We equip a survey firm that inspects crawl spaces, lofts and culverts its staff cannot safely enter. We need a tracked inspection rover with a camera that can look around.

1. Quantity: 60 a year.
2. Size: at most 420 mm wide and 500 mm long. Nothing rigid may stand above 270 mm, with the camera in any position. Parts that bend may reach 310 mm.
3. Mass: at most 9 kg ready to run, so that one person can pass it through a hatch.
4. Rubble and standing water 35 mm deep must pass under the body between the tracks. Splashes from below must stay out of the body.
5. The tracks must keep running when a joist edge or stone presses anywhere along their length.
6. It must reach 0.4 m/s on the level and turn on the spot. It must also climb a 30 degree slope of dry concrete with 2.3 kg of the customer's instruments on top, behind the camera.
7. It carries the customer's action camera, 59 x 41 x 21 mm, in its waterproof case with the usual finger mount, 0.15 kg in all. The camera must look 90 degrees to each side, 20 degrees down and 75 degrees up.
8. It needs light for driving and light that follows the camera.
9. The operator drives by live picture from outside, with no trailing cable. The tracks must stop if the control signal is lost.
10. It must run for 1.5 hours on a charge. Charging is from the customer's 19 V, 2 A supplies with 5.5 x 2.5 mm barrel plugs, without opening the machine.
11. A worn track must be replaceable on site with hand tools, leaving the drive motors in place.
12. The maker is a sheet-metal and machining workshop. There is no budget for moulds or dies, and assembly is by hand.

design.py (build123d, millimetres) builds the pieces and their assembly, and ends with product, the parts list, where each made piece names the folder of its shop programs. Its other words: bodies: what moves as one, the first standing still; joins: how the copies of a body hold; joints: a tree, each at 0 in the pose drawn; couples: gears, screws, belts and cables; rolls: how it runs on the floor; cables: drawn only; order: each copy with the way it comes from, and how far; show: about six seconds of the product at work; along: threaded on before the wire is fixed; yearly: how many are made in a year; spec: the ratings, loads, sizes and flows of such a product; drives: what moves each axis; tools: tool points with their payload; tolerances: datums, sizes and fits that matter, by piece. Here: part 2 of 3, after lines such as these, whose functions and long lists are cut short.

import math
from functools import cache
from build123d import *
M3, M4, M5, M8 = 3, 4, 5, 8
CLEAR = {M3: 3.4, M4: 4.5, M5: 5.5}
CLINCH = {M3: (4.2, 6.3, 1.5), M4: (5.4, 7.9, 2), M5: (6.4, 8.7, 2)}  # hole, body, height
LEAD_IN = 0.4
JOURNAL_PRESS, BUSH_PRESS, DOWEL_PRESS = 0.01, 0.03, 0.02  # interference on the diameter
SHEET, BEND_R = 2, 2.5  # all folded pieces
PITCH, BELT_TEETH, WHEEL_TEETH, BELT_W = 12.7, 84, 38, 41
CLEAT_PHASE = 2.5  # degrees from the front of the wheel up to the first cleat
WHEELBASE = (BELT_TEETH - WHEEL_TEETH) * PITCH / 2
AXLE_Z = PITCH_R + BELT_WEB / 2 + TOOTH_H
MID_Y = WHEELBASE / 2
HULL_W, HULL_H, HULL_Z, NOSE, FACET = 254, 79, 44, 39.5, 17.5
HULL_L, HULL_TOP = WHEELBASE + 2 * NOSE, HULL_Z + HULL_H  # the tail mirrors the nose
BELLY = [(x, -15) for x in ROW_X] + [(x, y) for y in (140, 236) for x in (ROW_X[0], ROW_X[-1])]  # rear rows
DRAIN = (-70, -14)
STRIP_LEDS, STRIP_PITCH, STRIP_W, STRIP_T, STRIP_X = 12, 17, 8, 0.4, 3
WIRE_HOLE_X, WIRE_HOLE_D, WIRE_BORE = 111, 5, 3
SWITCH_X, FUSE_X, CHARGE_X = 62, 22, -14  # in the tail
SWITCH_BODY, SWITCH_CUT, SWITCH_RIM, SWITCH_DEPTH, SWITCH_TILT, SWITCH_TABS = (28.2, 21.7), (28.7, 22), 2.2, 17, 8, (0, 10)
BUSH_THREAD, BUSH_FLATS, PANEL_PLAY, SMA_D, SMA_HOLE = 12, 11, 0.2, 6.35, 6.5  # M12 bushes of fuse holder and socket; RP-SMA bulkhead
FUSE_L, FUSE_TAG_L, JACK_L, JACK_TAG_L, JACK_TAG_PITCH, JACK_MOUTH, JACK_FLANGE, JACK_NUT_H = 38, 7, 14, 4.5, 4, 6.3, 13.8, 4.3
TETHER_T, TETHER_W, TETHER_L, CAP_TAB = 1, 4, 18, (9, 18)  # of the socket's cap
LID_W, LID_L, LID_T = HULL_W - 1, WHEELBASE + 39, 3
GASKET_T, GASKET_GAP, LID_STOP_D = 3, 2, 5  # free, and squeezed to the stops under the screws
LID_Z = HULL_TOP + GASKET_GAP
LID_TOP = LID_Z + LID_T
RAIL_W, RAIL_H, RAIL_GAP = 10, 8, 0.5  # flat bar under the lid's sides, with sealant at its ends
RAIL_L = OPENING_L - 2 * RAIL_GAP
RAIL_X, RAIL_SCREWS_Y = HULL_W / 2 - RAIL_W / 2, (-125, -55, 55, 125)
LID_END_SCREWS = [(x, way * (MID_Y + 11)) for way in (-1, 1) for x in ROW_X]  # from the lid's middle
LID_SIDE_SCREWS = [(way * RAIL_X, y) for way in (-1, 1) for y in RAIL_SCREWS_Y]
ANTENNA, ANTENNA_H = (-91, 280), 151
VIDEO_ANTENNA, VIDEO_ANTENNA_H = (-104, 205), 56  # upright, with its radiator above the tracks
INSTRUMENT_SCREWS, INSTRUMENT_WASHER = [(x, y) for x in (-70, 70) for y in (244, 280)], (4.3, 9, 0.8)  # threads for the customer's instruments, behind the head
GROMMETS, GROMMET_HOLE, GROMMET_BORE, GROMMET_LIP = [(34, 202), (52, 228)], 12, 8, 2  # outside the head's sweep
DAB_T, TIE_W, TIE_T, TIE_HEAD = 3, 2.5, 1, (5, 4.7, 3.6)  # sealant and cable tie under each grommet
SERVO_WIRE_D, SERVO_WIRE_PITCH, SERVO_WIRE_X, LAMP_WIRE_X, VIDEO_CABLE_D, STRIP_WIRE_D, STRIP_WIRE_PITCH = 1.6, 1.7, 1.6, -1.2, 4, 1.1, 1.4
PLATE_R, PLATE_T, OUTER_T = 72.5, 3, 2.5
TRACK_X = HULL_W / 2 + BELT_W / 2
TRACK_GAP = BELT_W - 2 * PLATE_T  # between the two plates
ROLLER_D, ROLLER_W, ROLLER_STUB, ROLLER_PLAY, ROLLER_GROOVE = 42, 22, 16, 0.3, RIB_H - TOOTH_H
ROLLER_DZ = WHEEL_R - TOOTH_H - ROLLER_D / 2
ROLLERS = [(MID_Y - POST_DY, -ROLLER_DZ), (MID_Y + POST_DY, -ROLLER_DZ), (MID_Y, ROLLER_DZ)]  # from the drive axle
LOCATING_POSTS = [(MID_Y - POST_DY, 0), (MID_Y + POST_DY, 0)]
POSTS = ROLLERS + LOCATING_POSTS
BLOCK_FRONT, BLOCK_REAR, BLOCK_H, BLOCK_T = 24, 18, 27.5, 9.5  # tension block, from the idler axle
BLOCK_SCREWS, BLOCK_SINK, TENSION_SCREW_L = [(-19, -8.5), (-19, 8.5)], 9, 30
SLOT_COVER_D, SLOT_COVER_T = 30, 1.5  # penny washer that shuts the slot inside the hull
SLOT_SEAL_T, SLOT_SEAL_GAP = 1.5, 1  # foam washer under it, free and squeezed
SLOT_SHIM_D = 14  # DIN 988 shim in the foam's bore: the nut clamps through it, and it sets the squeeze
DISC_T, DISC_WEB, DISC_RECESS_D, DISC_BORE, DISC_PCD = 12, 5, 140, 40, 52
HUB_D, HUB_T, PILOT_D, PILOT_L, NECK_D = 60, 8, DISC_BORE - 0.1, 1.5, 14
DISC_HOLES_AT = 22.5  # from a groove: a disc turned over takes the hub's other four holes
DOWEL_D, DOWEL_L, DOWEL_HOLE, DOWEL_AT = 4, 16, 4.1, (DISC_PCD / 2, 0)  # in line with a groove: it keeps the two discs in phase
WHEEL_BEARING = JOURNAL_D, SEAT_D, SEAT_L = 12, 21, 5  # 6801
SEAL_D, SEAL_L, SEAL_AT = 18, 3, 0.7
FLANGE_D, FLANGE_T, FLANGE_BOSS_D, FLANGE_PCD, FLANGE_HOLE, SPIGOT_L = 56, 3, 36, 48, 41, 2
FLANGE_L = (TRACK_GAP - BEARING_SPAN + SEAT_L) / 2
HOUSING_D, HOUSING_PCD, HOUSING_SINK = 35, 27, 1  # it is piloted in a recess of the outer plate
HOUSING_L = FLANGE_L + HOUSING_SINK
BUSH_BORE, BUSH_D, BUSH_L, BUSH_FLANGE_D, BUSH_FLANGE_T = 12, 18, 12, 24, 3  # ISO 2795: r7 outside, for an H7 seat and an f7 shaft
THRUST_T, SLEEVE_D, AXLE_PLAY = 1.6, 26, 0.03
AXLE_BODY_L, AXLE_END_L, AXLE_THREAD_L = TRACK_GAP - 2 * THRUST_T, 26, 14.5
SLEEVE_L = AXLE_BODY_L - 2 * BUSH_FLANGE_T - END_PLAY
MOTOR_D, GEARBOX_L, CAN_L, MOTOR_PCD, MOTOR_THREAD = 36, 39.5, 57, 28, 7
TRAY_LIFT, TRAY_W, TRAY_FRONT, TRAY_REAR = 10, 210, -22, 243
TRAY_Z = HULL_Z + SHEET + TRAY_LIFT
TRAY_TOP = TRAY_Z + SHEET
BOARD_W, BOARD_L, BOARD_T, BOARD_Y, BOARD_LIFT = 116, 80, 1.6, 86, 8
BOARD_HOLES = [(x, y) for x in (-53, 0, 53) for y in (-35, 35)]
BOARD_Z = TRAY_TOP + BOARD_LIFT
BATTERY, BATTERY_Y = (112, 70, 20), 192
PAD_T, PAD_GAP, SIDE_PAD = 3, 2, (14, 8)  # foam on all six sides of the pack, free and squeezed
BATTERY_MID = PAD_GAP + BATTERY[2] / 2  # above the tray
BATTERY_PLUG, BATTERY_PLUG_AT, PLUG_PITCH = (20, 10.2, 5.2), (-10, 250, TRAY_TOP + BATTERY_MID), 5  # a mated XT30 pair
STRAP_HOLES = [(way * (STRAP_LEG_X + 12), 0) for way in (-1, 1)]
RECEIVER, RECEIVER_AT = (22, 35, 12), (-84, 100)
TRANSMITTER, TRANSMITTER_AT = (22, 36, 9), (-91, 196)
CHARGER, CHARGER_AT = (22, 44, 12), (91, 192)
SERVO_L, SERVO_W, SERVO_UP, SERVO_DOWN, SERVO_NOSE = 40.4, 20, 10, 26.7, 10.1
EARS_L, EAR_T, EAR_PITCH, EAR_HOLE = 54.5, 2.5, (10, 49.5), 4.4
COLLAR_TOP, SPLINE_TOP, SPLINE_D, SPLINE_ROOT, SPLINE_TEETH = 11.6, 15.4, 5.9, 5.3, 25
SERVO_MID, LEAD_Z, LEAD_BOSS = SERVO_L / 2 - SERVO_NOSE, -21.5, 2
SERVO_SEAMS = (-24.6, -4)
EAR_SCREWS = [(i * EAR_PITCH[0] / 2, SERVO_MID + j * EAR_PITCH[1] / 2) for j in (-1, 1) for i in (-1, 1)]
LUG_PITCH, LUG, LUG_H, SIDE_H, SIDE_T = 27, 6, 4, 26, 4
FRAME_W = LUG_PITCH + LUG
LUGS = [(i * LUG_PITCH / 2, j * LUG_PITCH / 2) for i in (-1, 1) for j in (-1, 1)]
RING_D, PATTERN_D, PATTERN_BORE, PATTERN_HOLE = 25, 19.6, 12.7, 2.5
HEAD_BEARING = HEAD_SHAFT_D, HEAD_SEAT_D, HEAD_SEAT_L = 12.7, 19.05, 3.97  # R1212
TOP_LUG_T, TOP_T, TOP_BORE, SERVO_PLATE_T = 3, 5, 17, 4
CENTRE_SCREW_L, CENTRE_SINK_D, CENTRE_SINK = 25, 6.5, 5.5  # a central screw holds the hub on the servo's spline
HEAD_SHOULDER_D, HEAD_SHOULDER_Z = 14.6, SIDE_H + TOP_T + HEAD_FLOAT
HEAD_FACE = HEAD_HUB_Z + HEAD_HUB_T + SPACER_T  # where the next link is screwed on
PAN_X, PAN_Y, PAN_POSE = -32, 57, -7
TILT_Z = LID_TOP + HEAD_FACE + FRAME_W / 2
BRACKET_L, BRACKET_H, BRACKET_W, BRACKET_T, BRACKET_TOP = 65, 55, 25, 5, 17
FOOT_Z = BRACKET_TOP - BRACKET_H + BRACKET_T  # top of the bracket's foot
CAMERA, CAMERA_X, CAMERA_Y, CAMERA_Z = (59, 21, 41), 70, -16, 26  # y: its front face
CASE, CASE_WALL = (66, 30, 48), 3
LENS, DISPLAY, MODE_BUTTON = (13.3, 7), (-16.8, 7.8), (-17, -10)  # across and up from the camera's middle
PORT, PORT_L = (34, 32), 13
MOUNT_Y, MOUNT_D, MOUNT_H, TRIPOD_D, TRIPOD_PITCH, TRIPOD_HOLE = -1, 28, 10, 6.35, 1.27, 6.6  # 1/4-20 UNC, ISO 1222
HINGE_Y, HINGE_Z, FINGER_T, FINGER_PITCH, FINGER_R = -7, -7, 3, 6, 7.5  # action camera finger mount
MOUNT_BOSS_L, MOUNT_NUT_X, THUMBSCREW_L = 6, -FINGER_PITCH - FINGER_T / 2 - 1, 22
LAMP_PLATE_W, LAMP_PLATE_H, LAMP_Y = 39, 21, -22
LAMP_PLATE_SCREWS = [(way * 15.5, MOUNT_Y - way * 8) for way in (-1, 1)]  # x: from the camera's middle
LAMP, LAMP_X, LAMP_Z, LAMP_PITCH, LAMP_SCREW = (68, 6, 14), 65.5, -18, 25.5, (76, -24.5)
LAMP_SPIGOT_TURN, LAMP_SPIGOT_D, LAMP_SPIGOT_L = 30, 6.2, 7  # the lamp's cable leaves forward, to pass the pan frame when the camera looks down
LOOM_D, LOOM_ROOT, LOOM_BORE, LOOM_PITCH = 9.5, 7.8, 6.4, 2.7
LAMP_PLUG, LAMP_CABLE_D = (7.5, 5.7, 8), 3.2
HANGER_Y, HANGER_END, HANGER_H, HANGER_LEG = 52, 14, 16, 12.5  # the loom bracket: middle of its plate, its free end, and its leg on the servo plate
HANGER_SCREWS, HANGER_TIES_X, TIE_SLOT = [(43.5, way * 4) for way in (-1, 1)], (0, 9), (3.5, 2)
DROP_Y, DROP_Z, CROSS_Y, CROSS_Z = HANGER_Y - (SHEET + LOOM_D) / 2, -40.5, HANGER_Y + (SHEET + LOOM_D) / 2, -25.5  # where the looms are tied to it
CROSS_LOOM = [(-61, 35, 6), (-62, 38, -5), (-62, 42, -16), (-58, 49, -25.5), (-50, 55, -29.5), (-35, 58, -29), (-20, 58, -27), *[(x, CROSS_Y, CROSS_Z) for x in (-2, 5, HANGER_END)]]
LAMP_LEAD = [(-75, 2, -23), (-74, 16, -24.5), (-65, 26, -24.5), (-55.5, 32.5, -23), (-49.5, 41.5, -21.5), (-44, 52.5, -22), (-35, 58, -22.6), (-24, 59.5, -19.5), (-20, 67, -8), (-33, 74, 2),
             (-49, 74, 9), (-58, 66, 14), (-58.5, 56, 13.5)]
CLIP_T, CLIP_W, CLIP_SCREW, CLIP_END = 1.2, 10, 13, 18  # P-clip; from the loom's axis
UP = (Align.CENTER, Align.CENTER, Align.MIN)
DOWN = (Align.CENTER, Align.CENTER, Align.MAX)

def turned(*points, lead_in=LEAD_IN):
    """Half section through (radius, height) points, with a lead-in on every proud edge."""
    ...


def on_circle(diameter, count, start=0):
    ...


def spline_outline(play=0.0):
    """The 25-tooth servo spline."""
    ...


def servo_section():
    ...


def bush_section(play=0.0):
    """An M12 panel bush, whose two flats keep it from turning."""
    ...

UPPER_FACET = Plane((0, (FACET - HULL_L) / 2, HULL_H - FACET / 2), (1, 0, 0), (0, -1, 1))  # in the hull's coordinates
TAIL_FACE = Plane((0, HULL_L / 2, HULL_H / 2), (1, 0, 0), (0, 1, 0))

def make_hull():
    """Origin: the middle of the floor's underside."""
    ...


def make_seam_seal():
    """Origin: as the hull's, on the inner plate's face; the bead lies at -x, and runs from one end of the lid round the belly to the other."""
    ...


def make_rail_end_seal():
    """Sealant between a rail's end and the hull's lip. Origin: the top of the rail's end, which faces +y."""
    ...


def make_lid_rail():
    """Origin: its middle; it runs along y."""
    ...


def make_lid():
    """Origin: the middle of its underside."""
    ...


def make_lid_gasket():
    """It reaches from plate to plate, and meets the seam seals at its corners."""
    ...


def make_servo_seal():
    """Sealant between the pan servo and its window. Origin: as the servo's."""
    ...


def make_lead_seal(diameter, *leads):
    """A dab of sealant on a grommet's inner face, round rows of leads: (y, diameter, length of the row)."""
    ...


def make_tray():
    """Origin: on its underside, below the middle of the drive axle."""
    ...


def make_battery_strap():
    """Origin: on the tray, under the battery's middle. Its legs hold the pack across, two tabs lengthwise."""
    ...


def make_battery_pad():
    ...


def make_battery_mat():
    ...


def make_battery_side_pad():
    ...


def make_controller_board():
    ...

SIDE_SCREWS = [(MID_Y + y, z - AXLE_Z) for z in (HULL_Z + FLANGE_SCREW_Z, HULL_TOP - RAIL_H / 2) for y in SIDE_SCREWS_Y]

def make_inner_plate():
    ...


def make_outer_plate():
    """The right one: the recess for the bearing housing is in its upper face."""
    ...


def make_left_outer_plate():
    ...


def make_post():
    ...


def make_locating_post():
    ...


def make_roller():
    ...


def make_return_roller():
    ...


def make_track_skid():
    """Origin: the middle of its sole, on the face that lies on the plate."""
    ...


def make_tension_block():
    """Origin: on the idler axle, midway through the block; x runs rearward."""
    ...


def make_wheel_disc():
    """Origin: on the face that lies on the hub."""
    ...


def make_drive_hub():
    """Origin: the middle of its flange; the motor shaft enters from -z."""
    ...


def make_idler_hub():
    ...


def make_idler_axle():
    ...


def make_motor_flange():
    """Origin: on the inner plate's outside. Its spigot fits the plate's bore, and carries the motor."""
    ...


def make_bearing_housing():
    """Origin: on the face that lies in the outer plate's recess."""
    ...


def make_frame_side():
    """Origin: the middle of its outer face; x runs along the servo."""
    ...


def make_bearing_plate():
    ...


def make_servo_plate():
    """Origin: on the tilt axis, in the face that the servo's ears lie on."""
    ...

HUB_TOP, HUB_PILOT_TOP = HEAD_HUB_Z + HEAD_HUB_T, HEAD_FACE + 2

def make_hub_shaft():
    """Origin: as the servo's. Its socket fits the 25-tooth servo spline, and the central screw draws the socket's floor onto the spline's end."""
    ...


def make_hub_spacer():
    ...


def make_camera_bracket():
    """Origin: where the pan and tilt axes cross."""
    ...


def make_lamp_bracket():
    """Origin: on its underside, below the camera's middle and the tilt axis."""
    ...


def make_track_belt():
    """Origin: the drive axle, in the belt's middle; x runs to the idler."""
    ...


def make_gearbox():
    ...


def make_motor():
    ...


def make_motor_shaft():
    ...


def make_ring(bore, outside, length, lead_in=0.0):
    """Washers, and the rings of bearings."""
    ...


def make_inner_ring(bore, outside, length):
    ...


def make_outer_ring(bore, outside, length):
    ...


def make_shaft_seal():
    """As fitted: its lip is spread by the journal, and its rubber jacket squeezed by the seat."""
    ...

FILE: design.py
def make_idler_bush():
    """Origin: under its flange."""
    bore, outside, end = BUSH_BORE / 2, (BUSH_D + BUSH_PRESS) / 2, BUSH_FLANGE_T - BUSH_L
    with BuildPart() as bush:
        revolve(turned((bore, end), (outside, end), (outside, 0), (BUSH_FLANGE_D / 2, 0), (BUSH_FLANGE_D / 2, BUSH_FLANGE_T), (bore, BUSH_FLANGE_T)), Axis.Z)
    return bush.part


# ================================================================ bought: fasteners
@cache
def make_screw(d, length, head_d, head_h, key, crown=0.0):
    """Origin: under the head. crown: the part of the head's height that is domed."""
    rim, tip = head_h * (1 - crown), 0.12 * d
    with BuildPart() as screw:
        with BuildSketch(Plane.XZ):
            with BuildLine():
                Polyline((0, head_h), (0, -length), (d / 2 - tip, -length), (d / 2, tip - length), (d / 2, 0), (head_d / 2, 0), (head_d / 2, rim))
                top = (0.6 * key, head_h) if crown > 0.2 else (head_d / 2 - head_h + rim, head_h)
                RadiusArc((head_d / 2, rim), top, -head_d * (0.55 if crown > 0.2 else 0.1))
                Line(top, (0, head_h))
            make_face()
        revolve(axis=Axis.Z)
        with BuildSketch(Plane.XY.offset(head_h)):
            RegularPolygon(key / 2, 6, major_radius=False)
        extrude(amount=-0.55 * head_h, mode=Mode.SUBTRACT)
    return screw.part


def cap_screw(d, length):
    """ISO 4762."""
    return make_screw(d, length, *{M3: (5.5, 3, 2.5), M4: (7, 4, 3)}[d], 0.1)


def button_screw(d, length):
    """ISO 7380, and its 1/4-20 counterpart."""
    return make_screw(d, length, *{M3: (5.7, 1.65, 2), M4: (7.6, 2.2, 2.5), M5: (9.5, 2.75, 3), TRIPOD_D: (11.1, 3.4, 4)}[d], 0.85)


def pan_screw(d, length):
    """ISO 7045."""
    return make_screw(d, length, *{M3: (5.6, 2.4, 2), M4: (8, 3.1, 3)}[d], 0.6)


def make_dowel():
    """ISO 2338."""
    with BuildPart() as dowel:
        Cylinder(DOWEL_D / 2, DOWEL_L, align=UP)
        chamfer(dowel.edges().filter_by(GeomType.CIRCLE), LEAD_IN)
    return dowel.part


def make_nut(d, flats, height, collar=0.0):
    """Hexagon nuts; collar: the height of a lock nut's insert."""
    with BuildPart() as nut:
        Cylinder(0.58 * flats, height, align=UP)
        chamfer(nut.edges().filter_by(GeomType.CIRCLE), 0.07 * flats)
        with BuildSketch():
            RegularPolygon(flats / 2, 6, major_radius=False)
        extrude(amount=height, mode=Mode.INTERSECT)
        if collar:
            Cylinder(0.47 * flats, height + collar, align=UP)
            fillet(nut.edges().group_by(Axis.Z)[-1], 0.9)
        Hole(d / 2)
    return nut.part


def make_cable_tie(bundle):
    """Origin: on the bundle's axis, which runs along z."""
    length, width, height = TIE_HEAD
    radius = bundle / 2
    with BuildPart() as tie:
        with Locations((-radius - TIE_T / 2, -radius - height / 2)):
            Box(length, height, width)
            fillet(tie.edges().filter_by(Axis.Y), length / 5)
            Box(2 * TIE_T, height, TIE_W + 0.6, mode=Mode.SUBTRACT)
            Box(TIE_T, height, TIE_W)  # the tail, cut flush
        with BuildSketch():
            Circle(radius + TIE_T)
            Rectangle(radius + TIE_T, radius + TIE_T, align=Align.MAX)
            Circle(radius, mode=Mode.SUBTRACT)
            Rectangle(radius, radius, align=Align.MAX, mode=Mode.SUBTRACT)
        extrude(amount=TIE_W / 2, both=True)
    return tie.part


def make_hanger_tie(bundle):
    """A cable tie round a bundle and the loom bracket. Origin: on the bundle's axis, which runs along z; the bracket lies at +x."""
    length, width, height = TIE_HEAD
    back = bundle / 2 + SHEET
    with BuildPart() as tie:
        with BuildSketch():
            for grow, mode in ((TIE_T, Mode.ADD), (0, Mode.SUBTRACT)):
                Circle(bundle / 2 + grow, mode=mode)
                Rectangle(back + grow, bundle + 2 * grow, align=(Align.MIN, Align.CENTER), mode=mode)
        extrude(amount=TIE_W / 2, both=True)
        with Locations((back + height / 2, 0)):
            Box(height, length, width)
    return tie.part


def make_lamp_lead_tie():
    """A cable tie round a loom and the lamp's lead. Origin: on the loom's axis, which runs along z; the lead lies at +x."""
    length, width, height = TIE_HEAD
    loom, lead = LOOM_D / 2, LAMP_CABLE_D / 2
    lean = math.asin((loom - lead) / (loom + lead))
    with BuildPart() as tie:
        with BuildSketch():
            for grow, mode in ((TIE_T, Mode.ADD), (0, Mode.SUBTRACT)):
                circles = [(0, loom + grow), (loom + lead, lead + grow)]
                flank = [(x + r * math.sin(lean), r * math.cos(lean)) for x, r in circles]
                Polygon(*[(x, -y) for x, y in flank], *flank[::-1], align=None, mode=mode)
                for x, r in circles:
                    with Locations((x, 0)):
                        Circle(r, mode=mode)
        extrude(amount=TIE_W / 2, both=True)
        with Locations((0, loom + height / 2)):
            Box(length, height, width)
    return tie.part


def make_loom_clip():
    """A P-clip, closed a little tighter than its loom. Origin: on the loom's axis, which runs along x; the screw is at +y."""
    outside = LOOM_D / 2 + CLIP_T
    with BuildPart() as clip:
        with BuildSketch(Plane.YZ):
            Circle(outside)
            with Locations((0, -outside)):
                Rectangle(CLIP_END, 2 * CLIP_T, align=Align.MIN)
            Circle(LOOM_D / 2 - 0.02, mode=Mode.SUBTRACT)
        extrude(amount=CLIP_W / 2, both=True)
        with Locations((0, CLIP_SCREW)):
            Hole(CLEAR[M4] / 2)
    return clip.part


def make_clinch_nut(d):
    hole, body, height = CLINCH[d]
    with BuildPart() as nut:
        Cylinder(body / 2, height, align=UP)
        Cylinder(hole / 2, 0.9, align=DOWN)
        Hole(d / 2)
    return nut.part


def make_grommet(hole, bore, panel, lip):
    with BuildPart() as grommet:
        with Locations((0, 0, lip / 2), (0, 0, -panel - lip / 2)):
            Cylinder(hole / 2 + lip, lip)
        fillet(grommet.edges().filter_by(GeomType.CIRCLE), 0.4 * lip)
        Cylinder(hole / 2, panel, align=DOWN)
        Hole(bore / 2)
    return grommet.part


# ================================================================ bought: electrics
def make_module(size, edge):
    """Battery pack, its plug, the charger and the radios, standing on z = 0."""
    with BuildPart() as module:
        Box(*size, align=UP)
        fillet(module.edges().filter_by(Axis.Y), edge)
    return module.part


def make_switch_housing():
    """Origin of all panel parts: on the panel's outside."""
    length, width = SWITCH_BODY
    with BuildPart() as housing:
        with BuildSketch():
            RectangleRounded(31, 25, 1)
        extrude(amount=SWITCH_RIM)
        chamfer(housing.edges().group_by(Axis.Z)[-1], 0.5)
        Box(length, width, SWITCH_DEPTH, align=DOWN)
        with BuildSketch(Plane.XZ):  # snap wedges
            Polygon((length / 2 - 0.05, -0.8), (length / 2 + 0.7, -3.4), (length / 2 - 0.05, -11), align=None)
            mirror(about=Plane.YZ)
        extrude(amount=4.8, both=True)
        with Locations((0, 0, -5.6)):
            Box(length - 2, width - 1.4, 10, align=UP, mode=Mode.SUBTRACT)
        with Locations(Plane.XZ), Locations((0, SWITCH_RIM / 2)):
            Cylinder(0.65, width - 0.5, mode=Mode.SUBTRACT)
        with Locations(*[(x, 0, -SWITCH_DEPTH) for x in SWITCH_TABS]):
            Box(0.8, 6.3, 9, align=DOWN)
    return housing.part


def make_switch_rocker():
    """Origin: its pivot."""
    reach, width = SWITCH_BODY[0] / 2 - 1.15, SWITCH_BODY[1] - 1.7
    with BuildPart() as rocker:
        with BuildSketch(Plane.XZ):
            Circle(reach)
            Polygon((0, 1.4), (-reach, 3.2), (-reach, -2), (reach, -2), (reach, 3.2), align=None, mode=Mode.INTERSECT)
        extrude(amount=width / 2, both=True)
        with Locations(Plane.XZ):
            Cylinder(0.6, width + 1.1)
    return rocker.part


def make_fuse_holder():
    with BuildPart() as holder:
        revolve(turned((0, -FUSE_L), (5, -FUSE_L), (5, 0), (7.5, 0), (7.5, 3), (5.5, 3), (5.5, 10), (0, 10), lead_in=0), Axis.Z)
        extrude(bush_section(), amount=-10)
        with Locations((-3, 0, -FUSE_L), (3, 0, -FUSE_L)):
            Box(0.5, 4.8, FUSE_TAG_L, align=DOWN)
        with Locations((0, 0, 10)):
            Box(12, 1.2, 3, mode=Mode.SUBTRACT)  # coin slot of the cap
    return holder.part


def make_charge_socket():
    with BuildPart() as socket:
        Cylinder(JACK_FLANGE / 2, 2, align=UP)
        chamfer(socket.edges().group_by(Axis.Z)[-1], 0.5)
        extrude(bush_section(), amount=-JACK_L)
        with Locations((0, 0, 2)):
            Hole(JACK_MOUTH / 2, 10)
    return socket.part


def make_charge_contacts():
    with BuildPart() as contacts:
        with Locations((0, 0, -8)):
            Cylinder(2.45 / 2, 9, align=UP)
        with Locations((0, 0, -JACK_L)), GridLocations(0, JACK_TAG_PITCH, 1, 3):
            Box(2.2, 0.4, JACK_TAG_L, align=DOWN)
    return contacts.part


def make_socket_nut():
    with BuildPart() as nut:
        with BuildSketch(Plane.XY.offset(-SHEET)):
            RegularPolygon(7, 6, major_radius=False, rotation=30)
            Circle(BUSH_THREAD / 2 + 0.02, mode=Mode.SUBTRACT)
        extrude(amount=-JACK_NUT_H)
    return nut.part


def make_socket_cap():
    """A rubber plug, drawn a little into the socket's mouth, with a pull tab, and a tether to a ring under the socket's flange. Origin: as the socket's."""
    plug, head = JACK_MOUTH / 2 + 0.1, JACK_FLANGE / 2
    with BuildPart() as cap:
        revolve(turned((2, -2), (plug, -2), (plug, 2), (head, 2), (head, 4), (0, 4), (0, 2), (2, 2), lead_in=0.3), Axis.Z)
        with BuildSketch(Plane.XY.offset(2)):
            with Locations((0, -CAP_TAB[1] / 2)):
                RectangleRounded(*CAP_TAB, 3)
        extrude(amount=2)
        with BuildSketch(Plane.YZ):
            with Locations((TETHER_L / 2, (4 - TETHER_T) / 2)):
                SlotCenterToCenter(TETHER_L, 4 + TETHER_T)
                SlotCenterToCenter(TETHER_L, 4 - TETHER_T, mode=Mode.SUBTRACT)
            Rectangle(2 * (head - 0.5), 4 * head, mode=Mode.SUBTRACT)
        extrude(amount=TETHER_W / 2, both=True)
        with BuildSketch():
            Circle(head + 1)
            Circle(BUSH_THREAD / 2, mode=Mode.SUBTRACT)
        extrude(amount=-TETHER_T)
    return cap.part


def make_antenna(section):
    """An antenna on its RP-SMA bulkhead, whose 1/4-36 neck passes the panel."""
    with BuildPart() as antenna:
        revolve(turned((0, -13), (1.5, -13), (1.5, -8), (SMA_D / 2, -8), (SMA_D / 2, 0), *section, (0, section[-1][1]), lead_in=0), Axis.Z)
        fillet(antenna.edges().group_by(Axis.Z)[-1], 0.8 * section[-1][0])
    return antenna.part


WHIP = [(5.5, 0), (5.5, 62), (2.9, 108), (2.7, ANTENNA_H - 15), (2.3, ANTENNA_H - 14.5), (2.7, ANTENNA_H - 14), (2.3, ANTENNA_H - 13), (2.7, ANTENNA_H - 12.5), (2.6, ANTENNA_H)]
DIPOLE = [(4.5, 0), (4.5, 10), (2.5, 14), (2.5, 30), (4.5, 33), (4.5, VIDEO_ANTENNA_H)]


def make_led_strip():
    group = 3 * STRIP_PITCH
    with BuildPart() as strip:
        Box(STRIP_LEDS * STRIP_PITCH, STRIP_W, STRIP_T, align=UP)
        with Locations((STRIP_PITCH / 2, 0, STRIP_T)), GridLocations(group, 0, STRIP_LEDS // 3, 1):
            Box(1.6, 3.2, 0.6, align=UP)  # one resistor to three LEDs
        with Locations((0, 0, STRIP_T)), GridLocations(group, 0, STRIP_LEDS // 3, 1), GridLocations(group - 3.6, STRIP_W / 2, 2, 2):
            Cylinder(1, 0.1, align=UP)  # solder pads on both sides of each cut line
        with Locations((group, 0, STRIP_T)), GridLocations(0, STRIP_W / 2, 1, 2):
            Cone(1.5, 0.7, 0.8, align=UP)  # soldered joint between two lengths
    return strip.part


def make_led(length, width, height):
    with BuildPart() as led:
        Box(length, width, height, align=UP)
        chamfer(led.edges().group_by(Axis.Z)[-1], 0.3)
    return led.part


def make_servo_case():
    """Origin: on the output's axis, under the ears; the lead leaves at -y."""
    with BuildPart() as case:
        extrude(Pos(0, 0, -SERVO_DOWN) * servo_section(), amount=SERVO_DOWN + SERVO_UP)
        chamfer(case.edges().group_by(Axis.Z)[-1], 0.8)
        with BuildSketch():
            with Locations((0, SERVO_MID)):
                RectangleRounded(SERVO_W - 1.5, EARS_L, 1.6)
            with Locations(*EAR_SCREWS):
                Circle(EAR_HOLE / 2, mode=Mode.SUBTRACT)
        extrude(amount=EAR_T)
        with Locations((0, 0, SERVO_UP)):
            Cylinder(6.5, COLLAR_TOP - SERVO_UP, align=UP)
            with Locations((0, 8)):
                Cylinder(5, COLLAR_TOP - SERVO_UP, align=UP)
        with Locations((0, 0, COLLAR_TOP)):
            Hole(SPLINE_D / 2 + 0.1, 2)
        with Locations((0, -SERVO_NOSE, LEAD_Z)):
            Box(4.4, 2 * LEAD_BOSS, 5)
        with Locations((0, SERVO_MID, -SERVO_DOWN)), GridLocations(SERVO_W - 4.8, SERVO_L - 4.8, 2, 2):  # the case's own screws, sunk in their corners
            Cylinder(2, 1.4, align=UP, mode=Mode.SUBTRACT)
            Cone(1.2, 1.7, 1.4, align=UP)
            for turn in (0, 90):
                Box(1.8, 0.4, 1.4, rotation=(0, 0, turn), mode=Mode.SUBTRACT)
        with Locations((0, SERVO_MID, -SERVO_DOWN)):  # the moulding's gate
            Cylinder(1.3, 0.4, align=UP, mode=Mode.SUBTRACT)
        with BuildSketch(*[Plane.XY.offset(z) for z in SERVO_SEAMS]):
            with Locations((0, SERVO_MID)):
                Rectangle(SERVO_W + 1, SERVO_L + 1)
                RectangleRounded(SERVO_W - 0.5, SERVO_L - 0.5, 1, mode=Mode.SUBTRACT)
        extrude(amount=0.3, mode=Mode.SUBTRACT)
    return case.part


def make_servo_output():
    with BuildPart() as output:
        with Locations((0, 0, COLLAR_TOP - 2)):
            Cylinder(SPLINE_D / 2, 2, align=UP)
        with BuildSketch(Plane.XY.offset(COLLAR_TOP)):
            Polygon(*spline_outline(), align=None)
        extrude(amount=SPLINE_TOP - COLLAR_TOP)
        with Locations((0, 0, SPLINE_TOP)):
            Hole(M3 / 2, 4.8)
    return output.part


def rings(path, stations):
    """Round sections along a path, none twisted against the last: (part of the way, diameter)."""
    across, faces = (path % 0).cross(Vector(0, 1, 1)), []
    for at, d in stations:
        heading = path % at
        across = heading.cross(across).cross(heading)
        faces.append(Plane(path @ at, across, heading) * Circle(d / 2, mode=Mode.PRIVATE))
    return faces


def make_loom(points):
    """Corrugated conduit along a curve through the points."""
    # without its lengthwise slit
    path = loom_path(points)
    ribs = int(path.length / LOOM_PITCH)
    rib = [(0, LOOM_ROOT), (0.2, LOOM_D), (0.6, LOOM_D), (0.8, LOOM_ROOT)]
    shell = rings(path, [((k + along) / ribs, d) for k in range(ribs) for along, d in rib] + [(1, LOOM_ROOT)])
    bore = rings(path, [(k / ribs, LOOM_BORE) for k in range(ribs + 1)])
    with BuildPart() as loom:
        loft(shell, ruled=True)
        loft(bore, ruled=True, mode=Mode.SUBTRACT)
    return loom.part


def loom_path(points, start=None):
    points = [Vector(p) for p in points]
    ends = [Vector(start or points[1] - points[0]), points[-1] - points[-2]]
    return Edge.make_spline(points, [end.normalized() for end in ends], scale=False)


# ================================================================ bought: camera and lamp. Origin: the middle of the camera's front; z points forward, y up
def make_camera_body():
    width, depth, height = CAMERA
    with BuildPart() as body:
        with BuildSketch():
            RectangleRounded(width, height, 3)
        extrude(amount=-depth)
        chamfer(body.edges().group_by(Axis.Z)[-1], 0.8)
        with Locations(DISPLAY):
            Box(20, 20, 0.4, align=DOWN, mode=Mode.SUBTRACT)
        with Locations(MODE_BUTTON):
            Cylinder(5, 0.4, align=UP)
    return body.part


def make_camera_bezel():
    with BuildPart() as bezel:
        with BuildSketch():
            with Locations(DISPLAY):
                RectangleRounded(20, 20, 1.2)
                with Locations((0.5, -0.3)):
                    Rectangle(12, 15, mode=Mode.SUBTRACT)
                with Locations((-8.3, 4), (-8.3, -4.5)):
                    Rectangle(0.8, 5.5, mode=Mode.SUBTRACT)  # status lights
        extrude(amount=-0.4)
    return bezel.part


def make_camera_display():
    with BuildPart() as display:
        with Locations((DISPLAY[0] + 0.5, DISPLAY[1] - 0.3)):
            Box(12, 15, 0.4, align=DOWN)
    return display.part


def make_camera_lens():
    with BuildPart() as lens:
        with BuildSketch(Plane.XZ):
            with BuildLine():
                Polyline((0, 9), (0, 0), (11.5, 0), (11.5, 7), (10.8, 8), (9.3, 8), (9, 7.4), (7.5, 7.4), (7, 6.6))
                TangentArc((0, 9), (7, 6.6), tangent=(1, 0))
            make_face()
        revolve(axis=Axis.Z)
    return lens.part


CASE_BACK = CASE_WALL - CASE[1]
CASE_SEAM = -CAMERA[1]


def make_camera_case():
    # without the springs of its buttons
    width, depth, height = CASE
    with BuildPart() as case:
        with BuildSketch(Plane.XY.offset(CASE_WALL)):
            RectangleRounded(width, height, 6)
        extrude(amount=CASE_SEAM - CASE_WALL)
        fillet(case.edges().group_by(Axis.Z)[-1], 2)
        with BuildSketch():  # lens port, and the collar of the front button
            with Locations(LENS):
                RectangleRounded(PORT[0] + 1, PORT[1] + 1, 6.5)
            with Locations(MODE_BUTTON):
                Circle(7.5)
        extrude(amount=CASE_WALL + 3)
        with Locations(Plane.YZ.offset(-width / 2)), Locations((-11, -10)):
            Cylinder(6, 3)
        with Locations(Plane.ZX.offset(height / 2)), Locations((-10, MODE_BUTTON[0])):
            Cylinder(7, 3)
        hinge = (HINGE_Z - CAMERA_Z, CAMERA_Y - HINGE_Y)
        with BuildSketch(Plane.YZ.offset(-FINGER_PITCH / 2), Plane.YZ.offset(FINGER_PITCH / 2)):
            with Locations(hinge):
                Circle(FINGER_R)
                Rectangle(-hinge[0] - height / 2 + 1, 2 * FINGER_R, align=(Align.MIN, Align.CENTER))
                Circle(CLEAR[M5] / 2, mode=Mode.SUBTRACT)
        extrude(amount=FINGER_T / 2, both=True)
        with BuildSketch(Plane.XY.offset(0.5)):
            RectangleRounded(CAMERA[0] + 0.2, CAMERA[2], 3)
        extrude(amount=CASE_SEAM - 0.5, mode=Mode.SUBTRACT)
        with BuildSketch():  # ribs that the camera's front lies on
            with Locations(*[(x, way * (CAMERA[2] / 2 - 1.5)) for x, way in ((-25, 1), (-25, -1), (25, -1))]):
                Rectangle(1.5, 4)
        extrude(amount=1)
        with Locations(Plane.XZ.offset(height / 2)), Locations((0, -10)), GridLocations(3 * FINGER_PITCH, 0, 2, 1):  # ribs beside the fingers
            Box(1.5, 20, 2)
        with BuildSketch():
            with Locations(LENS):
                RectangleRounded(PORT[0] - 7, PORT[1] - 7, 3)
        extrude(amount=PORT_L, mode=Mode.SUBTRACT)
    return case.part


def make_case_door():
    width, depth, height = CASE
    with BuildPart() as door:
        with BuildSketch(Plane.XY.offset(CASE_SEAM)):
            RectangleRounded(width, height, 6)
        extrude(amount=CASE_BACK - CASE_SEAM)
        fillet(door.edges().group_by(Axis.Z)[0], 3)
        with Locations(Plane.YZ), Locations((-height / 2 - 1.5, CASE_SEAM - 2.5)):
            Cylinder(2.5, width - 16)  # its hinge
    return door.part


def make_lens_frame():
    with BuildPart() as frame:
        with BuildSketch(Plane.XY.offset(CASE_WALL + 3)):
            with Locations(LENS):
                RectangleRounded(*PORT, 6)
        extrude(amount=PORT_L - CASE_WALL - 3)
        fillet(frame.edges().group_by(Axis.Z)[-1], 0.8)
        with BuildSketch(Plane.XY.offset(PORT_L)):
            with Locations(LENS):
                RectangleRounded(PORT[0] - 3, PORT[1] - 3, 4.5)
        extrude(amount=-1.5, mode=Mode.SUBTRACT)
        with BuildSketch():
            with Locations(LENS):
                RectangleRounded(PORT[0] - 8, PORT[1] - 8, 2)
        extrude(amount=PORT_L, mode=Mode.SUBTRACT)
    return frame.part


def make_lens_window():
    with BuildPart() as window:
        with BuildSketch(Plane.XY.offset(PORT_L - 1.5)):
            with Locations(LENS):
                RectangleRounded(PORT[0] - 3, PORT[1] - 3, 4.5)
        extrude(amount=1.2)
    return window.part


def make_case_latch():
    with BuildPart() as latch:
        with BuildSketch(Plane.ZX.offset(CASE[2] / 2)):
            Polygon((-2, -4), (-2, 27), (CASE_BACK + 2, 27), (CASE_BACK + 2, -27), (CASE_SEAM + 2, -27), (CASE_SEAM + 2, -4), align=None)
        extrude(amount=5)
        fillet(latch.edges().filter_by(Axis.Y), 2)
        fillet(latch.edges().group_by(Axis.Y)[-1], 1.5)
    return latch.part


def make_case_button(diameter, height):
    with BuildPart() as button:
        Cylinder(diameter / 2, height, align=UP)
        fillet(button.edges().group_by(Axis.Z)[-1], 0.4 * height)
    return button.part


def make_video_plug():
    """Origin: on the case's side; the cable leaves at -z."""
    with BuildPart() as plug:
        Box(10, 14, 18, align=(Align.MIN, Align.CENTER, Align.CENTER))
        fillet(plug.edges().group_by(Axis.X)[-1], 3)
    return plug.part


def make_camera_mount():
    """Origin: the middle of its underside, with the 1/4-20 thread."""
    # without the brass insert that carries the thread
    hinge = (HINGE_Y - MOUNT_Y, HINGE_Z - FOOT_Z - SHEET)
    with BuildPart() as mount:
        revolve(turned((0, 0), (MOUNT_D / 2, 0), (MOUNT_D / 2, 5), (MOUNT_D / 2 - 3, MOUNT_H), (0, MOUNT_H), lead_in=0.6), Axis.Z)
        with BuildSketch(*[Plane.YZ.offset(k * FINGER_PITCH) for k in (-1, 0, 1)]):
            with Locations(hinge):
                Circle(FINGER_R)
            Polygon((-FINGER_R, MOUNT_H - 1), (FINGER_R, MOUNT_H - 1), (hinge[0] + FINGER_R, hinge[1]), (hinge[0] - FINGER_R, hinge[1]), align=None)
        extrude(amount=FINGER_T / 2, both=True)
        with Locations(Plane.YZ.offset(-FINGER_PITCH - FINGER_T / 2)), Locations(hinge):
            Cylinder(6, MOUNT_BOSS_L, align=DOWN)
            Hole(CLEAR[M5] / 2)
        with BuildSketch(Plane.YZ.offset(MOUNT_NUT_X)):  # pocket of the thumbscrew's nut
            with Locations(hinge):
                RegularPolygon(4.05, 6, major_radius=False)
        extrude(amount=-MOUNT_BOSS_L, mode=Mode.SUBTRACT)
        Hole(TRIPOD_D / 2, MOUNT_H - 1)
    return mount.part


def make_thumbscrew():
    """Origin: the face that bears on the mount."""
    with BuildPart() as screw:
        revolve(turned((0, -THUMBSCREW_L), (M5 / 2, -THUMBSCREW_L), (M5 / 2, 0), (4.8, 0), (4.8, 19), (6, 23), (10, 28.5), (10, 34), (0, 34), lead_in=0), Axis.Z)
        fillet(screw.edges().group_by(Axis.Z)[-1], 1.5)
        with PolarLocations(15, 4, 20):
            Cylinder(8.5, 40, align=UP, mode=Mode.SUBTRACT)
    return screw.part


LAMP_EAR = (LAMP_SCREW[0] - LAMP_X, LAMP_SCREW[1] - LAMP_Z)


def make_lamp_housing():
    """Origin: the middle of its back; z points forward."""
    length, depth, height = LAMP
    with BuildPart() as lamp:
        with BuildSketch():
            RectangleRounded(length, height, 3)
        extrude(amount=depth)
        chamfer(lamp.edges().group_by(Axis.Z)[-1], 0.5)
        with BuildSketch(Plane.XY.offset(depth)):  # sunk panels that leave a rib between the LEDs
            with GridLocations(LAMP_PITCH, 7, 2, 2):
                Rectangle(LAMP_PITCH - 7, 4)
            with GridLocations(LAMP_PITCH, 0, 3, 1):
                Circle(6, mode=Mode.SUBTRACT)
        extrude(amount=-0.6, mode=Mode.SUBTRACT)
        with Locations((0, 0, depth)), GridLocations(LAMP_PITCH, 0, 3, 1):
            Hole(5, 1.5)
        with Locations(LAMP_EAR):
            Cylinder(3.6, depth - 1, align=UP)
            with Locations((0, 0, depth)):
                CounterBoreHole(CLEAR[M3] / 2, 3.7, 2)
        with Locations((-2.5, -height / 2)):  # locating lug
            Cylinder(2.2, depth / 2, align=UP)
        with Locations(Pos(-length / 2, 0, depth / 2) * Rot(0, LAMP_SPIGOT_TURN - 90, 0)):  # spigot of the cable
            Cylinder(LAMP_SPIGOT_D / 2, LAMP_SPIGOT_L, align=UP)
            Cylinder(LAMP_SPIGOT_D / 2, 1.5, align=DOWN)
    return lamp.part


def make_lamp_plug():
    """The keyed plug and socket in the lamp's lead. Origin: its middle; the lead runs along z."""
    with BuildPart() as plug:
        Box(*LAMP_PLUG)
        with Locations((0, LAMP_PLUG[1] / 2)), GridLocations(LAMP_PLUG[0] - 2, 0, 2, 1):
            Box(0.8, 1.2, LAMP_PLUG[2] - 2)  # keys
    return plug.part


# ================================================================ places
SIDES = (-1, 1)  # right, left
HULL_AT = Pos(0, MID_Y, HULL_Z)
LID_AT = Pos(0, MID_Y, LID_Z)
FACET_AT, TAIL_AT = HULL_AT * UPPER_FACET.location, HULL_AT * TAIL_FACE.location
HEAD = Pos(PAN_X, PAN_Y, TILT_Z) * Rot(0, 0, PAN_POSE)
PAN_FRAME, TILT_FRAME = Pos(PAN_X, PAN_Y, LID_TOP), HEAD * Pos(-SIDE_H / 2, 0, 0) * Rot(0, 90, 0)
FRAMES, OUTPUTS = (PAN_FRAME, TILT_FRAME), (PAN_FRAME * Rot(0, 0, PAN_POSE), TILT_FRAME)

UNDER_GROMMETS = [Pos(x, y, LID_Z - GROMMET_LIP) for x, y in GROMMETS]
FORWARD, OVER = Rot(90, 0, 0), Rot(180, 0, 0)
CAMERA_AT = HEAD * Pos(CAMERA_X, CAMERA_Y, CAMERA_Z) * FORWARD
LAMP_AT = HEAD * Pos(LAMP_X, LAMP_Y, LAMP_Z) * FORWARD
PLUG_AT = CAMERA_AT * Pos(CASE[0] / 2, -9, -11)
LAMP_PLUG_AT = HEAD * Plane(LAMP_LEAD[4], z_dir=Vector(LAMP_LEAD[5]) - Vector(LAMP_LEAD[3])).location
LAMP_TIE = HEAD * Plane(CROSS_LOOM[5], (0, 0, 1), (1, 0, 0)).location
LOOM_TIES = [HEAD * Plane((x, y, z), (0, HANGER_Y - y, 0), (1, 0, 0)).location for y, z in ((DROP_Y, DROP_Z), (CROSS_Y, CROSS_Z)) for x in HANGER_TIES_X]
JACK_AT = TAIL_AT * Pos(CHARGE_X, 0, TETHER_T)
BATTERY_AT = Pos(0, BATTERY_Y, TRAY_TOP + BATTERY_MID)
SIDE_PADS = [BATTERY_AT * Rot(0, 0, turn) * Plane.YZ.offset(BATTERY[turn // 90 % 2] / 2 + PAD_GAP - PAD_T).location for turn in (0, 90, 180, 270)]
FOOT_AT = HEAD * Pos(CAMERA_X, 0, FOOT_Z)
INNER_X, OUTER_X = HULL_W / 2 + PLATE_T, HULL_W / 2 + BELT_W - PLATE_T  # the plates' faces toward the wheels


def upright(x):
    """Plates and belts: their x runs rearward from the drive axle, their y up."""
    return Plane((x, 0, AXLE_Z), (0, 1, 0), (1, 0, 0)).location


def outward(side, x, y=0.0, z=0.0):
    """A place on one side, from the drive axle; its z points away from the hull."""
    return Plane((side * x, y, AXLE_Z + z), (0, 1, 0), (side, 0, 0)).location


def wheel(side, y):
    """The middle of a wheel, turned so that a groove takes a tooth of the belt."""
    tooth = math.radians(CLEAT_PHASE + 180 / WHEEL_TEETH)
    return Plane((side * TRACK_X, y, AXLE_Z), (0, -math.cos(tooth), math.sin(tooth)), (side, 0, 0)).location


DRIVES, IDLERS = [wheel(s, 0) for s in SIDES], [wheel(s, WHEELBASE) for s in SIDES]
FLANGES = [outward(s, INNER_X) for s in SIDES]
MOTORS = [at * Pos(0, 0, -SPIGOT_L) for at in FLANGES]
FACES = (OVER, Location())  # toward the hull, away from it
WALLS = list(zip(FACES, (PLATE_T, OUTER_T)))
DISCS = [at * face * Pos(0, 0, HUB_T / 2) for at in DRIVES + IDLERS for face in FACES]
BLOCKS = [outward(s, TRACK_X, WHEELBASE) * face * Pos(0, 0, TRACK_GAP / 2 + t) for s in SIDES for face, t in WALLS]
SKIDS = [Plane((s * x, MID_Y, AXLE_Z - ROLLER_DZ - ROLLER_D / 2), (0, s * way, 0), (s * way, 0, 0)).location for s in SIDES for x, way in ((INNER_X, 1), (OUTER_X, -1))]
HOUSINGS = [outward(s, OUTER_X + HOUSING_SINK) * OVER for s in SIDES]
WHEEL_BEARINGS = [at * Pos(0, 0, length - SEAT_L) for places, length in ((FLANGES, FLANGE_L), (HOUSINGS, HOUSING_L)) for at in places]
HEAD_BEARINGS = [at * Pos(0, 0, HEAD_SHOULDER_Z - HEAD_SEAT_L) for at in FRAMES]

if __name__ == "__main__":
    inner_plate, rail, rail_seal, seam, belt = make_inner_plate(), make_lid_rail(), make_rail_end_seal(), make_seam_seal(), make_track_belt()
    post, locating_post, roller, return_roller, skid = make_post(), make_locating_post(), make_roller(), make_return_roller(), make_track_skid()
    block, disc, dowel, side_pad, loom_tie = make_tension_block(), make_wheel_disc(), make_dowel(), make_battery_side_pad(), make_hanger_tie(LOOM_D)
    drive_hub, idler_hub, axle, bush = make_drive_hub(), make_idler_hub(), make_idler_axle(), make_idler_bush()
    flange, housing, seal = make_motor_flange(), make_bearing_housing(), make_shaft_seal()
    gearbox, motor, motor_shaft = make_gearbox(), make_motor(), make_motor_shaft()
    wheel_inner, wheel_outer = make_inner_ring(*WHEEL_BEARING), make_outer_ring(*WHEEL_BEARING)
    head_inner, head_outer = make_inner_ring(*HEAD_BEARING), make_outer_ring(*HEAD_BEARING)
    servo, output, frame_side, bearing_plate = make_servo_case(), make_servo_output(), make_frame_side(), make_bearing_plate()
    hub_shaft, hub_spacer, grommet = make_hub_shaft(), make_hub_spacer(), make_grommet(GROMMET_HOLE, GROMMET_BORE, LID_T, GROMMET_LIP)
    thrust_washer, ear_washer, lock_nut, slot_seal = make_ring(8.4, 16, THRUST_T), make_ring(3.2, 7, 0.5), make_nut(M8, 13, 6.8, 2.4), make_ring(SLOT_SHIM_D, SLOT_COVER_D, SLOT_SEAL_T)
    slot_shim = make_ring(8.1, SLOT_SHIM_D, SLOT_SEAL_GAP)
    side_nut, small_nut, sma_nut, slot_cover = make_clinch_nut(M4), make_clinch_nut(M3), make_nut(SMA_D, 7.9, 1.8), make_ring(8.4, SLOT_COVER_D, SLOT_COVER_T)
    tray_standoff, board_standoff, lid_stop = make_ring(M4, 8, TRAY_LIFT, 0.2), make_ring(M3, CLINCH[M3][0], SHEET + BOARD_LIFT), make_ring(3.2, LID_STOP_D, GASKET_GAP)
    strip_led, lamp_led, reflector, button = make_led(3.5, 2.8, 1.6), make_led(5, 5, 1.6), make_ring(0, 10, 0.3), make_case_button(11, 3)
    instrument_washer = make_ring(*INSTRUMENT_WASHER)

    assembly = Compound(children=[
        HULL_AT * make_hull(),  # Hull-1
        *[outward(s, HULL_W / 2 - SHEET, y, z) * OVER * side_nut for s in SIDES for y, z in SIDE_SCREWS[:4]],  # Side clinch nut
        *[HULL_AT * Pos(x, y, HULL_H - SHEET) * OVER * small_nut for x, y in LID_END_SCREWS],  # Lid clinch nut
        Pos(*DRAIN, HULL_Z + SHEET) * make_clinch_nut(M5),  # Drain clinch nut-1
        Pos(*DRAIN, HULL_Z - 1) * make_ring(5.3, 10, 1),  # Drain washer-1
        Pos(*DRAIN, HULL_Z - 1) * OVER * button_screw(M5, 6),  # Drain screw-1
        *[Pos(s * HULL_W / 2, MID_Y, HULL_Z) * Rot(0, 0, 90 - 90 * s) * seam for s in SIDES],  # Seam seal
        *[Pos(s * RAIL_X, MID_Y, HULL_TOP - RAIL_H / 2) * rail for s in SIDES],  # Lid rail
        *[Pos(s * RAIL_X, MID_Y, HULL_TOP) * Rot(0, 0, turn) * Pos(0, RAIL_L / 2) * rail_seal for s in SIDES for turn in (0, 180)],  # Rail end seal
        Pos(0, MID_Y, HULL_TOP) * make_lid_gasket(),  # Lid gasket-1
        *[LID_AT * Pos(x, y, -GASKET_GAP) * lid_stop for x, y in LID_END_SCREWS + LID_SIDE_SCREWS],  # Lid stop
        LID_AT * make_lid(),  # Lid-1
        *[Pos(x, y, LID_TOP) * instrument_washer for x, y in INSTRUMENT_SCREWS],  # Instrument washer
        *[Pos(x, y, LID_TOP + INSTRUMENT_WASHER[2]) * button_screw(M4, 6) for x, y in INSTRUMENT_SCREWS],  # Instrument screw
        PAN_FRAME * make_servo_seal(),  # Servo seal-1
        *[LID_AT * Pos(x, y, LID_T) * cap_screw(M3, 10) for x, y in LID_END_SCREWS],  # Lid end screw, thread lock
        *[LID_AT * Pos(x, y, LID_T) * button_screw(M3, 10) for x, y in LID_SIDE_SCREWS],  # Lid side screw, thread lock
        *[Pos(x, y, LID_TOP) * grommet for x, y in GROMMETS],  # Grommet
        UNDER_GROMMETS[0] * Rot(0, 0, -90) * make_lead_seal(14, (SERVO_WIRE_X, SERVO_WIRE_D, 2 * SERVO_WIRE_PITCH), (LAMP_WIRE_X, LAMP_CABLE_D, 0)),  # Head lead seal-1
        UNDER_GROMMETS[1] * make_lead_seal(14, (0, VIDEO_CABLE_D, 0)),  # Video lead seal-1
        UNDER_GROMMETS[0] * Pos(0, 0, -DAB_T - TIE_HEAD[1] / 2) * make_cable_tie(6.4),  # Head lead tie-1
        UNDER_GROMMETS[1] * Pos(0, 0, -DAB_T - TIE_HEAD[1] / 2) * make_cable_tie(VIDEO_CABLE_D),  # Video lead tie-1
        Pos(*ANTENNA, LID_TOP) * make_antenna(WHIP),  # Whip antenna-1
        Pos(*VIDEO_ANTENNA, LID_TOP) * make_antenna(DIPOLE),  # Video antenna-1
        *[Pos(x, y, LID_Z) * OVER * sma_nut for x, y in (ANTENNA, VIDEO_ANTENNA)],  # Antenna nut
        FACET_AT * Pos(STRIP_X, 0) * make_led_strip(),  # LED strip-1
        *[FACET_AT * Pos(STRIP_X + (k + 0.5 - STRIP_LEDS / 2) * STRIP_PITCH, 0, STRIP_T) * strip_led for k in range(STRIP_LEDS)],  # Strip LED
        FACET_AT * Pos(WIRE_HOLE_X, 0) * make_grommet(WIRE_HOLE_D, WIRE_BORE, SHEET, 1),  # Strip grommet-1
        FACET_AT * Pos(WIRE_HOLE_X, 0, -SHEET - 1) * Rot(0, 0, 90) * make_lead_seal(7, (0, STRIP_WIRE_D, STRIP_WIRE_PITCH)),  # Strip lead seal-1
        TAIL_AT * Pos(SWITCH_X, 0) * make_switch_housing(),  # Main switch-1
        TAIL_AT * Pos(SWITCH_X, 0, SWITCH_RIM / 2) * Rot(0, -SWITCH_TILT, 0) * make_switch_rocker(),  # Main switch rocker-1
        TAIL_AT * Pos(FUSE_X, 0) * make_fuse_holder(),  # Fuse holder-1
        JACK_AT * make_charge_socket(),  # Charge socket-1
        JACK_AT * make_charge_contacts(),  # Charge contacts-1
        JACK_AT * make_socket_cap(),  # Charge socket cap-1
        TAIL_AT * Pos(CHARGE_X, 0) * make_socket_nut(),  # Charge socket nut-1
        TAIL_AT * Pos(FUSE_X, 0, -SHEET) * OVER * make_nut(BUSH_THREAD, 14, 2),  # Fuse holder nut-1

        Pos(0, 0, TRAY_Z) * make_tray(),  # Tray-1
        *[Pos(x, y, HULL_Z + SHEET) * tray_standoff for x, y in BELLY],  # Tray standoff
        *[Pos(x, y, TRAY_TOP) * button_screw(M4, 6) for x, y in BELLY],  # Tray screw, thread lock
        *[Pos(x, y, HULL_Z) * OVER * pan_screw(M4, 6) for x, y in BELLY],  # Belly screw, thread lock
        *[Pos(x, y + BOARD_Y, TRAY_Z) * board_standoff for x, y in BOARD_HOLES],  # Board standoff
        Pos(0, BOARD_Y, BOARD_Z) * make_controller_board(),  # Controller board-1
        *[Pos(x, y + BOARD_Y, BOARD_Z + BOARD_T) * button_screw(M3, 6) for x, y in BOARD_HOLES],  # Board screw, thread lock
        Pos(0, BATTERY_Y, TRAY_TOP) * make_battery_mat(),  # Battery mat-1
        Pos(0, BATTERY_Y, TRAY_TOP + PAD_GAP) * make_module(BATTERY, 6),  # Battery-1
        Pos(*BATTERY_PLUG_AT) * Pos(0, 0, -BATTERY_PLUG[2] / 2) * make_module(BATTERY_PLUG, 0.5),  # Battery plug-1
        *[Pos(x, y + BATTERY_Y, TRAY_Z) * OVER * small_nut for x, y in STRAP_HOLES],  # Strap clinch nut
        BATTERY_AT * Pos(0, 0, BATTERY_MID - PAD_T) * make_battery_pad(),  # Battery pad-1
        *[at * side_pad for at in SIDE_PADS],  # Battery side pad
        Pos(0, BATTERY_Y, TRAY_TOP) * make_battery_strap(),  # Battery strap-1
        *[Pos(x, y + BATTERY_Y, TRAY_TOP + SHEET) * button_screw(M3, 6) for x, y in STRAP_HOLES],  # Strap screw, thread lock
        Pos(*RECEIVER_AT, TRAY_TOP) * make_module(RECEIVER, 1),  # Radio receiver-1
        Pos(*TRANSMITTER_AT, TRAY_TOP) * make_module(TRANSMITTER, 1),  # Video transmitter-1
        Pos(*CHARGER_AT, TRAY_TOP) * make_module(CHARGER, 1),  # Charger-1

        *[upright(s * (INNER_X - PLATE_T / 2) - PLATE_T / 2) * inner_plate for s in SIDES],  # Inner plate
        upright(-OUTER_X - OUTER_T) * make_outer_plate(),  # Outer plate-1
        upright(OUTER_X) * make_left_outer_plate(),  # Left outer plate-1
        *[outward(s, INNER_X, y, z) * button_screw(M4, 8) for s in SIDES for y, z in SIDE_SCREWS],  # Side screw, thread lock
        *[outward(s, TRACK_X, y, z) * post for s in SIDES for y, z in ROLLERS],  # Post
        *[outward(s, TRACK_X, y, z) * locating_post for s in SIDES for y, z in LOCATING_POSTS],  # Locating post
        *[outward(s, TRACK_X, y, z) * face * Pos(0, 0, TRACK_GAP / 2 + t) * cap_screw(M4, 10) for s in SIDES for face, t in WALLS for y, z in POSTS],  # Post screw, thread lock
        *[outward(s, TRACK_X, y, z) * roller for s in SIDES for y, z in ROLLERS[:2]],  # Roller
        *[outward(s, TRACK_X, *ROLLERS[2]) * return_roller for s in SIDES],  # Return roller
        *[at * skid for at in SKIDS],  # Track skid
        *[upright(s * TRACK_X) * belt for s in SIDES],  # Track belt
        *[at * disc for at in DISCS],  # Wheel disc
        *[at * Pos(*DOWEL_AT, -DOWEL_L / 2) * dowel for at in DRIVES + IDLERS],  # Disc dowel
        *[at * Pos(x, y, DISC_WEB) * button_screw(M4, 12) for at in DISCS for x, y in on_circle(DISC_PCD, 4, DISC_HOLES_AT)],  # Disc screw, thread lock

        *[at * gearbox for at in MOTORS],  # Gearbox
        *[at * motor for at in MOTORS],  # Motor
        *[at * Pos(0, 0, -TRACK_GAP / 2 - SPIGOT_L) * motor_shaft for at in DRIVES],  # Motor shaft
        *[at * flange for at in FLANGES],  # Motor flange
        *[at * Pos(x, y, FLANGE_L) * button_screw(M3, 16) for at in FLANGES for x, y in on_circle(MOTOR_PCD, 4, 45)],  # Motor screw, thread lock
        *[at * Pos(x, y, FLANGE_T) * button_screw(M3, 6) for at in FLANGES for x, y in on_circle(FLANGE_PCD, 4)],  # Flange screw, thread lock
        *[at * Pos(0, 0, SEAL_AT) * seal for at in FLANGES],  # Shaft seal
        *[at * wheel_outer for at in WHEEL_BEARINGS],  # Wheel bearing outer ring
        *[at * wheel_inner for at in WHEEL_BEARINGS],  # Wheel bearing inner ring
        *[at * drive_hub for at in DRIVES],  # Drive hub
        *[at * housing for at in HOUSINGS],  # Bearing housing
        *[outward(s, OUTER_X + OUTER_T, y, z) * cap_screw(M3, 8) for s in SIDES for y, z in on_circle(HOUSING_PCD, 4)],  # Housing screw, thread lock

        *[at * idler_hub for at in IDLERS],  # Idler hub
        *[at * face * Pos(0, 0, SLEEVE_L / 2) * bush for at in IDLERS for face in FACES],  # Idler bush
        *[at * axle for at in IDLERS],  # Idler axle
        *[at * face * Pos(0, 0, AXLE_BODY_L / 2) * thrust_washer for at in IDLERS for face in FACES],  # Thrust washer
        *[at * Pos(0, 0, BLOCK_T / 2) * block for at in BLOCKS],  # Tension block
        *[at * Pos(x, y, -t) * OVER * button_screw(M4, 8) for at, (_, t) in zip(BLOCKS, 2 * WALLS) for x, y in BLOCK_SCREWS],  # Block screw, thread lock
        *[at * Pos(-M8 / 2 - TENSION_SCREW_L, 0, BLOCK_T / 2) * Rot(0, -90, 0) * cap_screw(M4, TENSION_SCREW_L) for at in BLOCKS],  # Tension screw, thread lock
        *[at * Pos(0, 0, BLOCK_T) * slot_shim for at in BLOCKS[0::2]],  # Slot shim
        *[at * Pos(0, 0, BLOCK_T) * slot_seal for at in BLOCKS[0::2]],  # Slot seal
        *[at * Pos(0, 0, BLOCK_T + SLOT_SEAL_GAP) * slot_cover for at in BLOCKS[0::2]],  # Slot cover washer
        *[at * Pos(0, 0, BLOCK_T + washer) * lock_nut for at, washer in zip(BLOCKS, 2 * (SLOT_SEAL_GAP + SLOT_COVER_T, 0))],  # Axle nut

        *[at * servo for at in FRAMES],  # Servo
        *[at * output for at in OUTPUTS],  # Servo output
        *[at * Pos(x, y, EAR_T) * ear_washer for at in FRAMES for x, y in EAR_SCREWS],  # Ear washer
        *[at * Pos(x, y, EAR_T + 0.5) * cap_screw(M3, 10) for at in FRAMES for x, y in EAR_SCREWS],  # Ear screw, thread lock
        *[at * Plane((s * FRAME_W / 2, 0, SIDE_H / 2), (0, 1, 0), (-s, 0, 0)).location * frame_side for at in FRAMES for s in SIDES],  # Frame side
        TILT_FRAME * make_servo_plate(),  # Servo plate-1
        *[at * Pos(x, y, -t) * OVER * cap_screw(M3, 8) for at, t in zip(FRAMES, (LID_T, SERVO_PLATE_T)) for x, y in LUGS],  # Frame screw, thread lock
        *[at * Pos(0, 0, SIDE_H) * bearing_plate for at in FRAMES],  # Bearing plate
        *[at * Pos(x, y, SIDE_H + TOP_LUG_T) * button_screw(M3, 10) for at in FRAMES for x, y in LUGS],  # Bearing plate screw, thread lock
        *[at * head_outer for at in HEAD_BEARINGS],  # Head bearing outer ring
        *[at * head_inner for at in HEAD_BEARINGS],  # Head bearing inner ring
        *[at * hub_shaft for at in OUTPUTS],  # Hub shaft
        *[at * Pos(0, 0, HUB_PILOT_TOP - CENTRE_SINK) * cap_screw(M3, CENTRE_SCREW_L) for at in OUTPUTS],  # Centre screw, thread lock
        *[at * Pos(0, 0, HUB_TOP) * hub_spacer for at in OUTPUTS],  # Hub spacer
        *[at * Pos(x, y, HEAD_FACE + t) * button_screw(M3, 12) for at, t in zip(OUTPUTS, (SIDE_T, BRACKET_T)) for x, y in on_circle(PATTERN_D, 4, 45)],  # Hub screw, thread lock

        HEAD * make_camera_bracket(),  # Camera bracket-1
        FOOT_AT * make_lamp_bracket(),  # Lamp bracket-1
        *[FOOT_AT * Pos(x, y, SHEET) * button_screw(M3, 10) for x, y in LAMP_PLATE_SCREWS],  # Lamp bracket screw
        LAMP_AT * Pos(*LAMP_EAR, -SHEET) * OVER * small_nut,  # Lamp clinch nut-1
        FOOT_AT * Pos(0, MOUNT_Y, SHEET) * make_camera_mount(),  # Camera mount-1
        FOOT_AT * Pos(0, MOUNT_Y, -BRACKET_T - 1.5) * make_ring(6.4, 25, 1.5),  # Mount washer-1
        FOOT_AT * Pos(0, MOUNT_Y, -BRACKET_T - 1.5) * OVER * button_screw(TRIPOD_D, 15.9),  # Mount screw-1
        HEAD * Pos(CAMERA_X + FINGER_PITCH + FINGER_T / 2, HINGE_Y, HINGE_Z) * Rot(0, 90, 0) * make_thumbscrew(),  # Thumbscrew-1
        HEAD * Pos(CAMERA_X + MOUNT_NUT_X, HINGE_Y, HINGE_Z) * Plane.YZ.location * OVER * make_nut(M5, 8, 4.7),  # Mount nut-1
        CAMERA_AT * make_camera_body(),  # Camera body-1
        CAMERA_AT * make_camera_bezel(),  # Camera bezel-1
        CAMERA_AT * make_camera_display(),  # Camera display-1
        CAMERA_AT * Pos(*LENS) * make_camera_lens(),  # Camera lens-1
        CAMERA_AT * make_camera_case(),  # Camera case-1
        CAMERA_AT * make_case_door(),  # Case door-1
        CAMERA_AT * make_lens_frame(),  # Lens frame-1
        CAMERA_AT * make_lens_window(),  # Lens window-1
        CAMERA_AT * make_case_latch(),  # Case latch-1
        *[CAMERA_AT * at * button for at in (Pos(*MODE_BUTTON, CASE_WALL + 3), Pos(MODE_BUTTON[0], CASE[2] / 2 + 1.5, -10) * Rot(-90, 0, 0))],  # Case button
        CAMERA_AT * Pos(-CASE[0] / 2 - 1.5, -11, -10) * Rot(0, -90, 0) * make_case_button(8, 2),  # Side button-1
        PLUG_AT * make_video_plug(),  # Video plug-1
        LAMP_AT * make_lamp_housing(),  # Lamp housing-1
        *[LAMP_AT * Pos(k * LAMP_PITCH, 0, LAMP[1] - 1.5) * reflector for k in (-1, 0, 1)],  # Lamp reflector
        *[LAMP_AT * Pos(k * LAMP_PITCH, 0, LAMP[1] - 1.2) * lamp_led for k in (-1, 0, 1)],  # Lamp LED
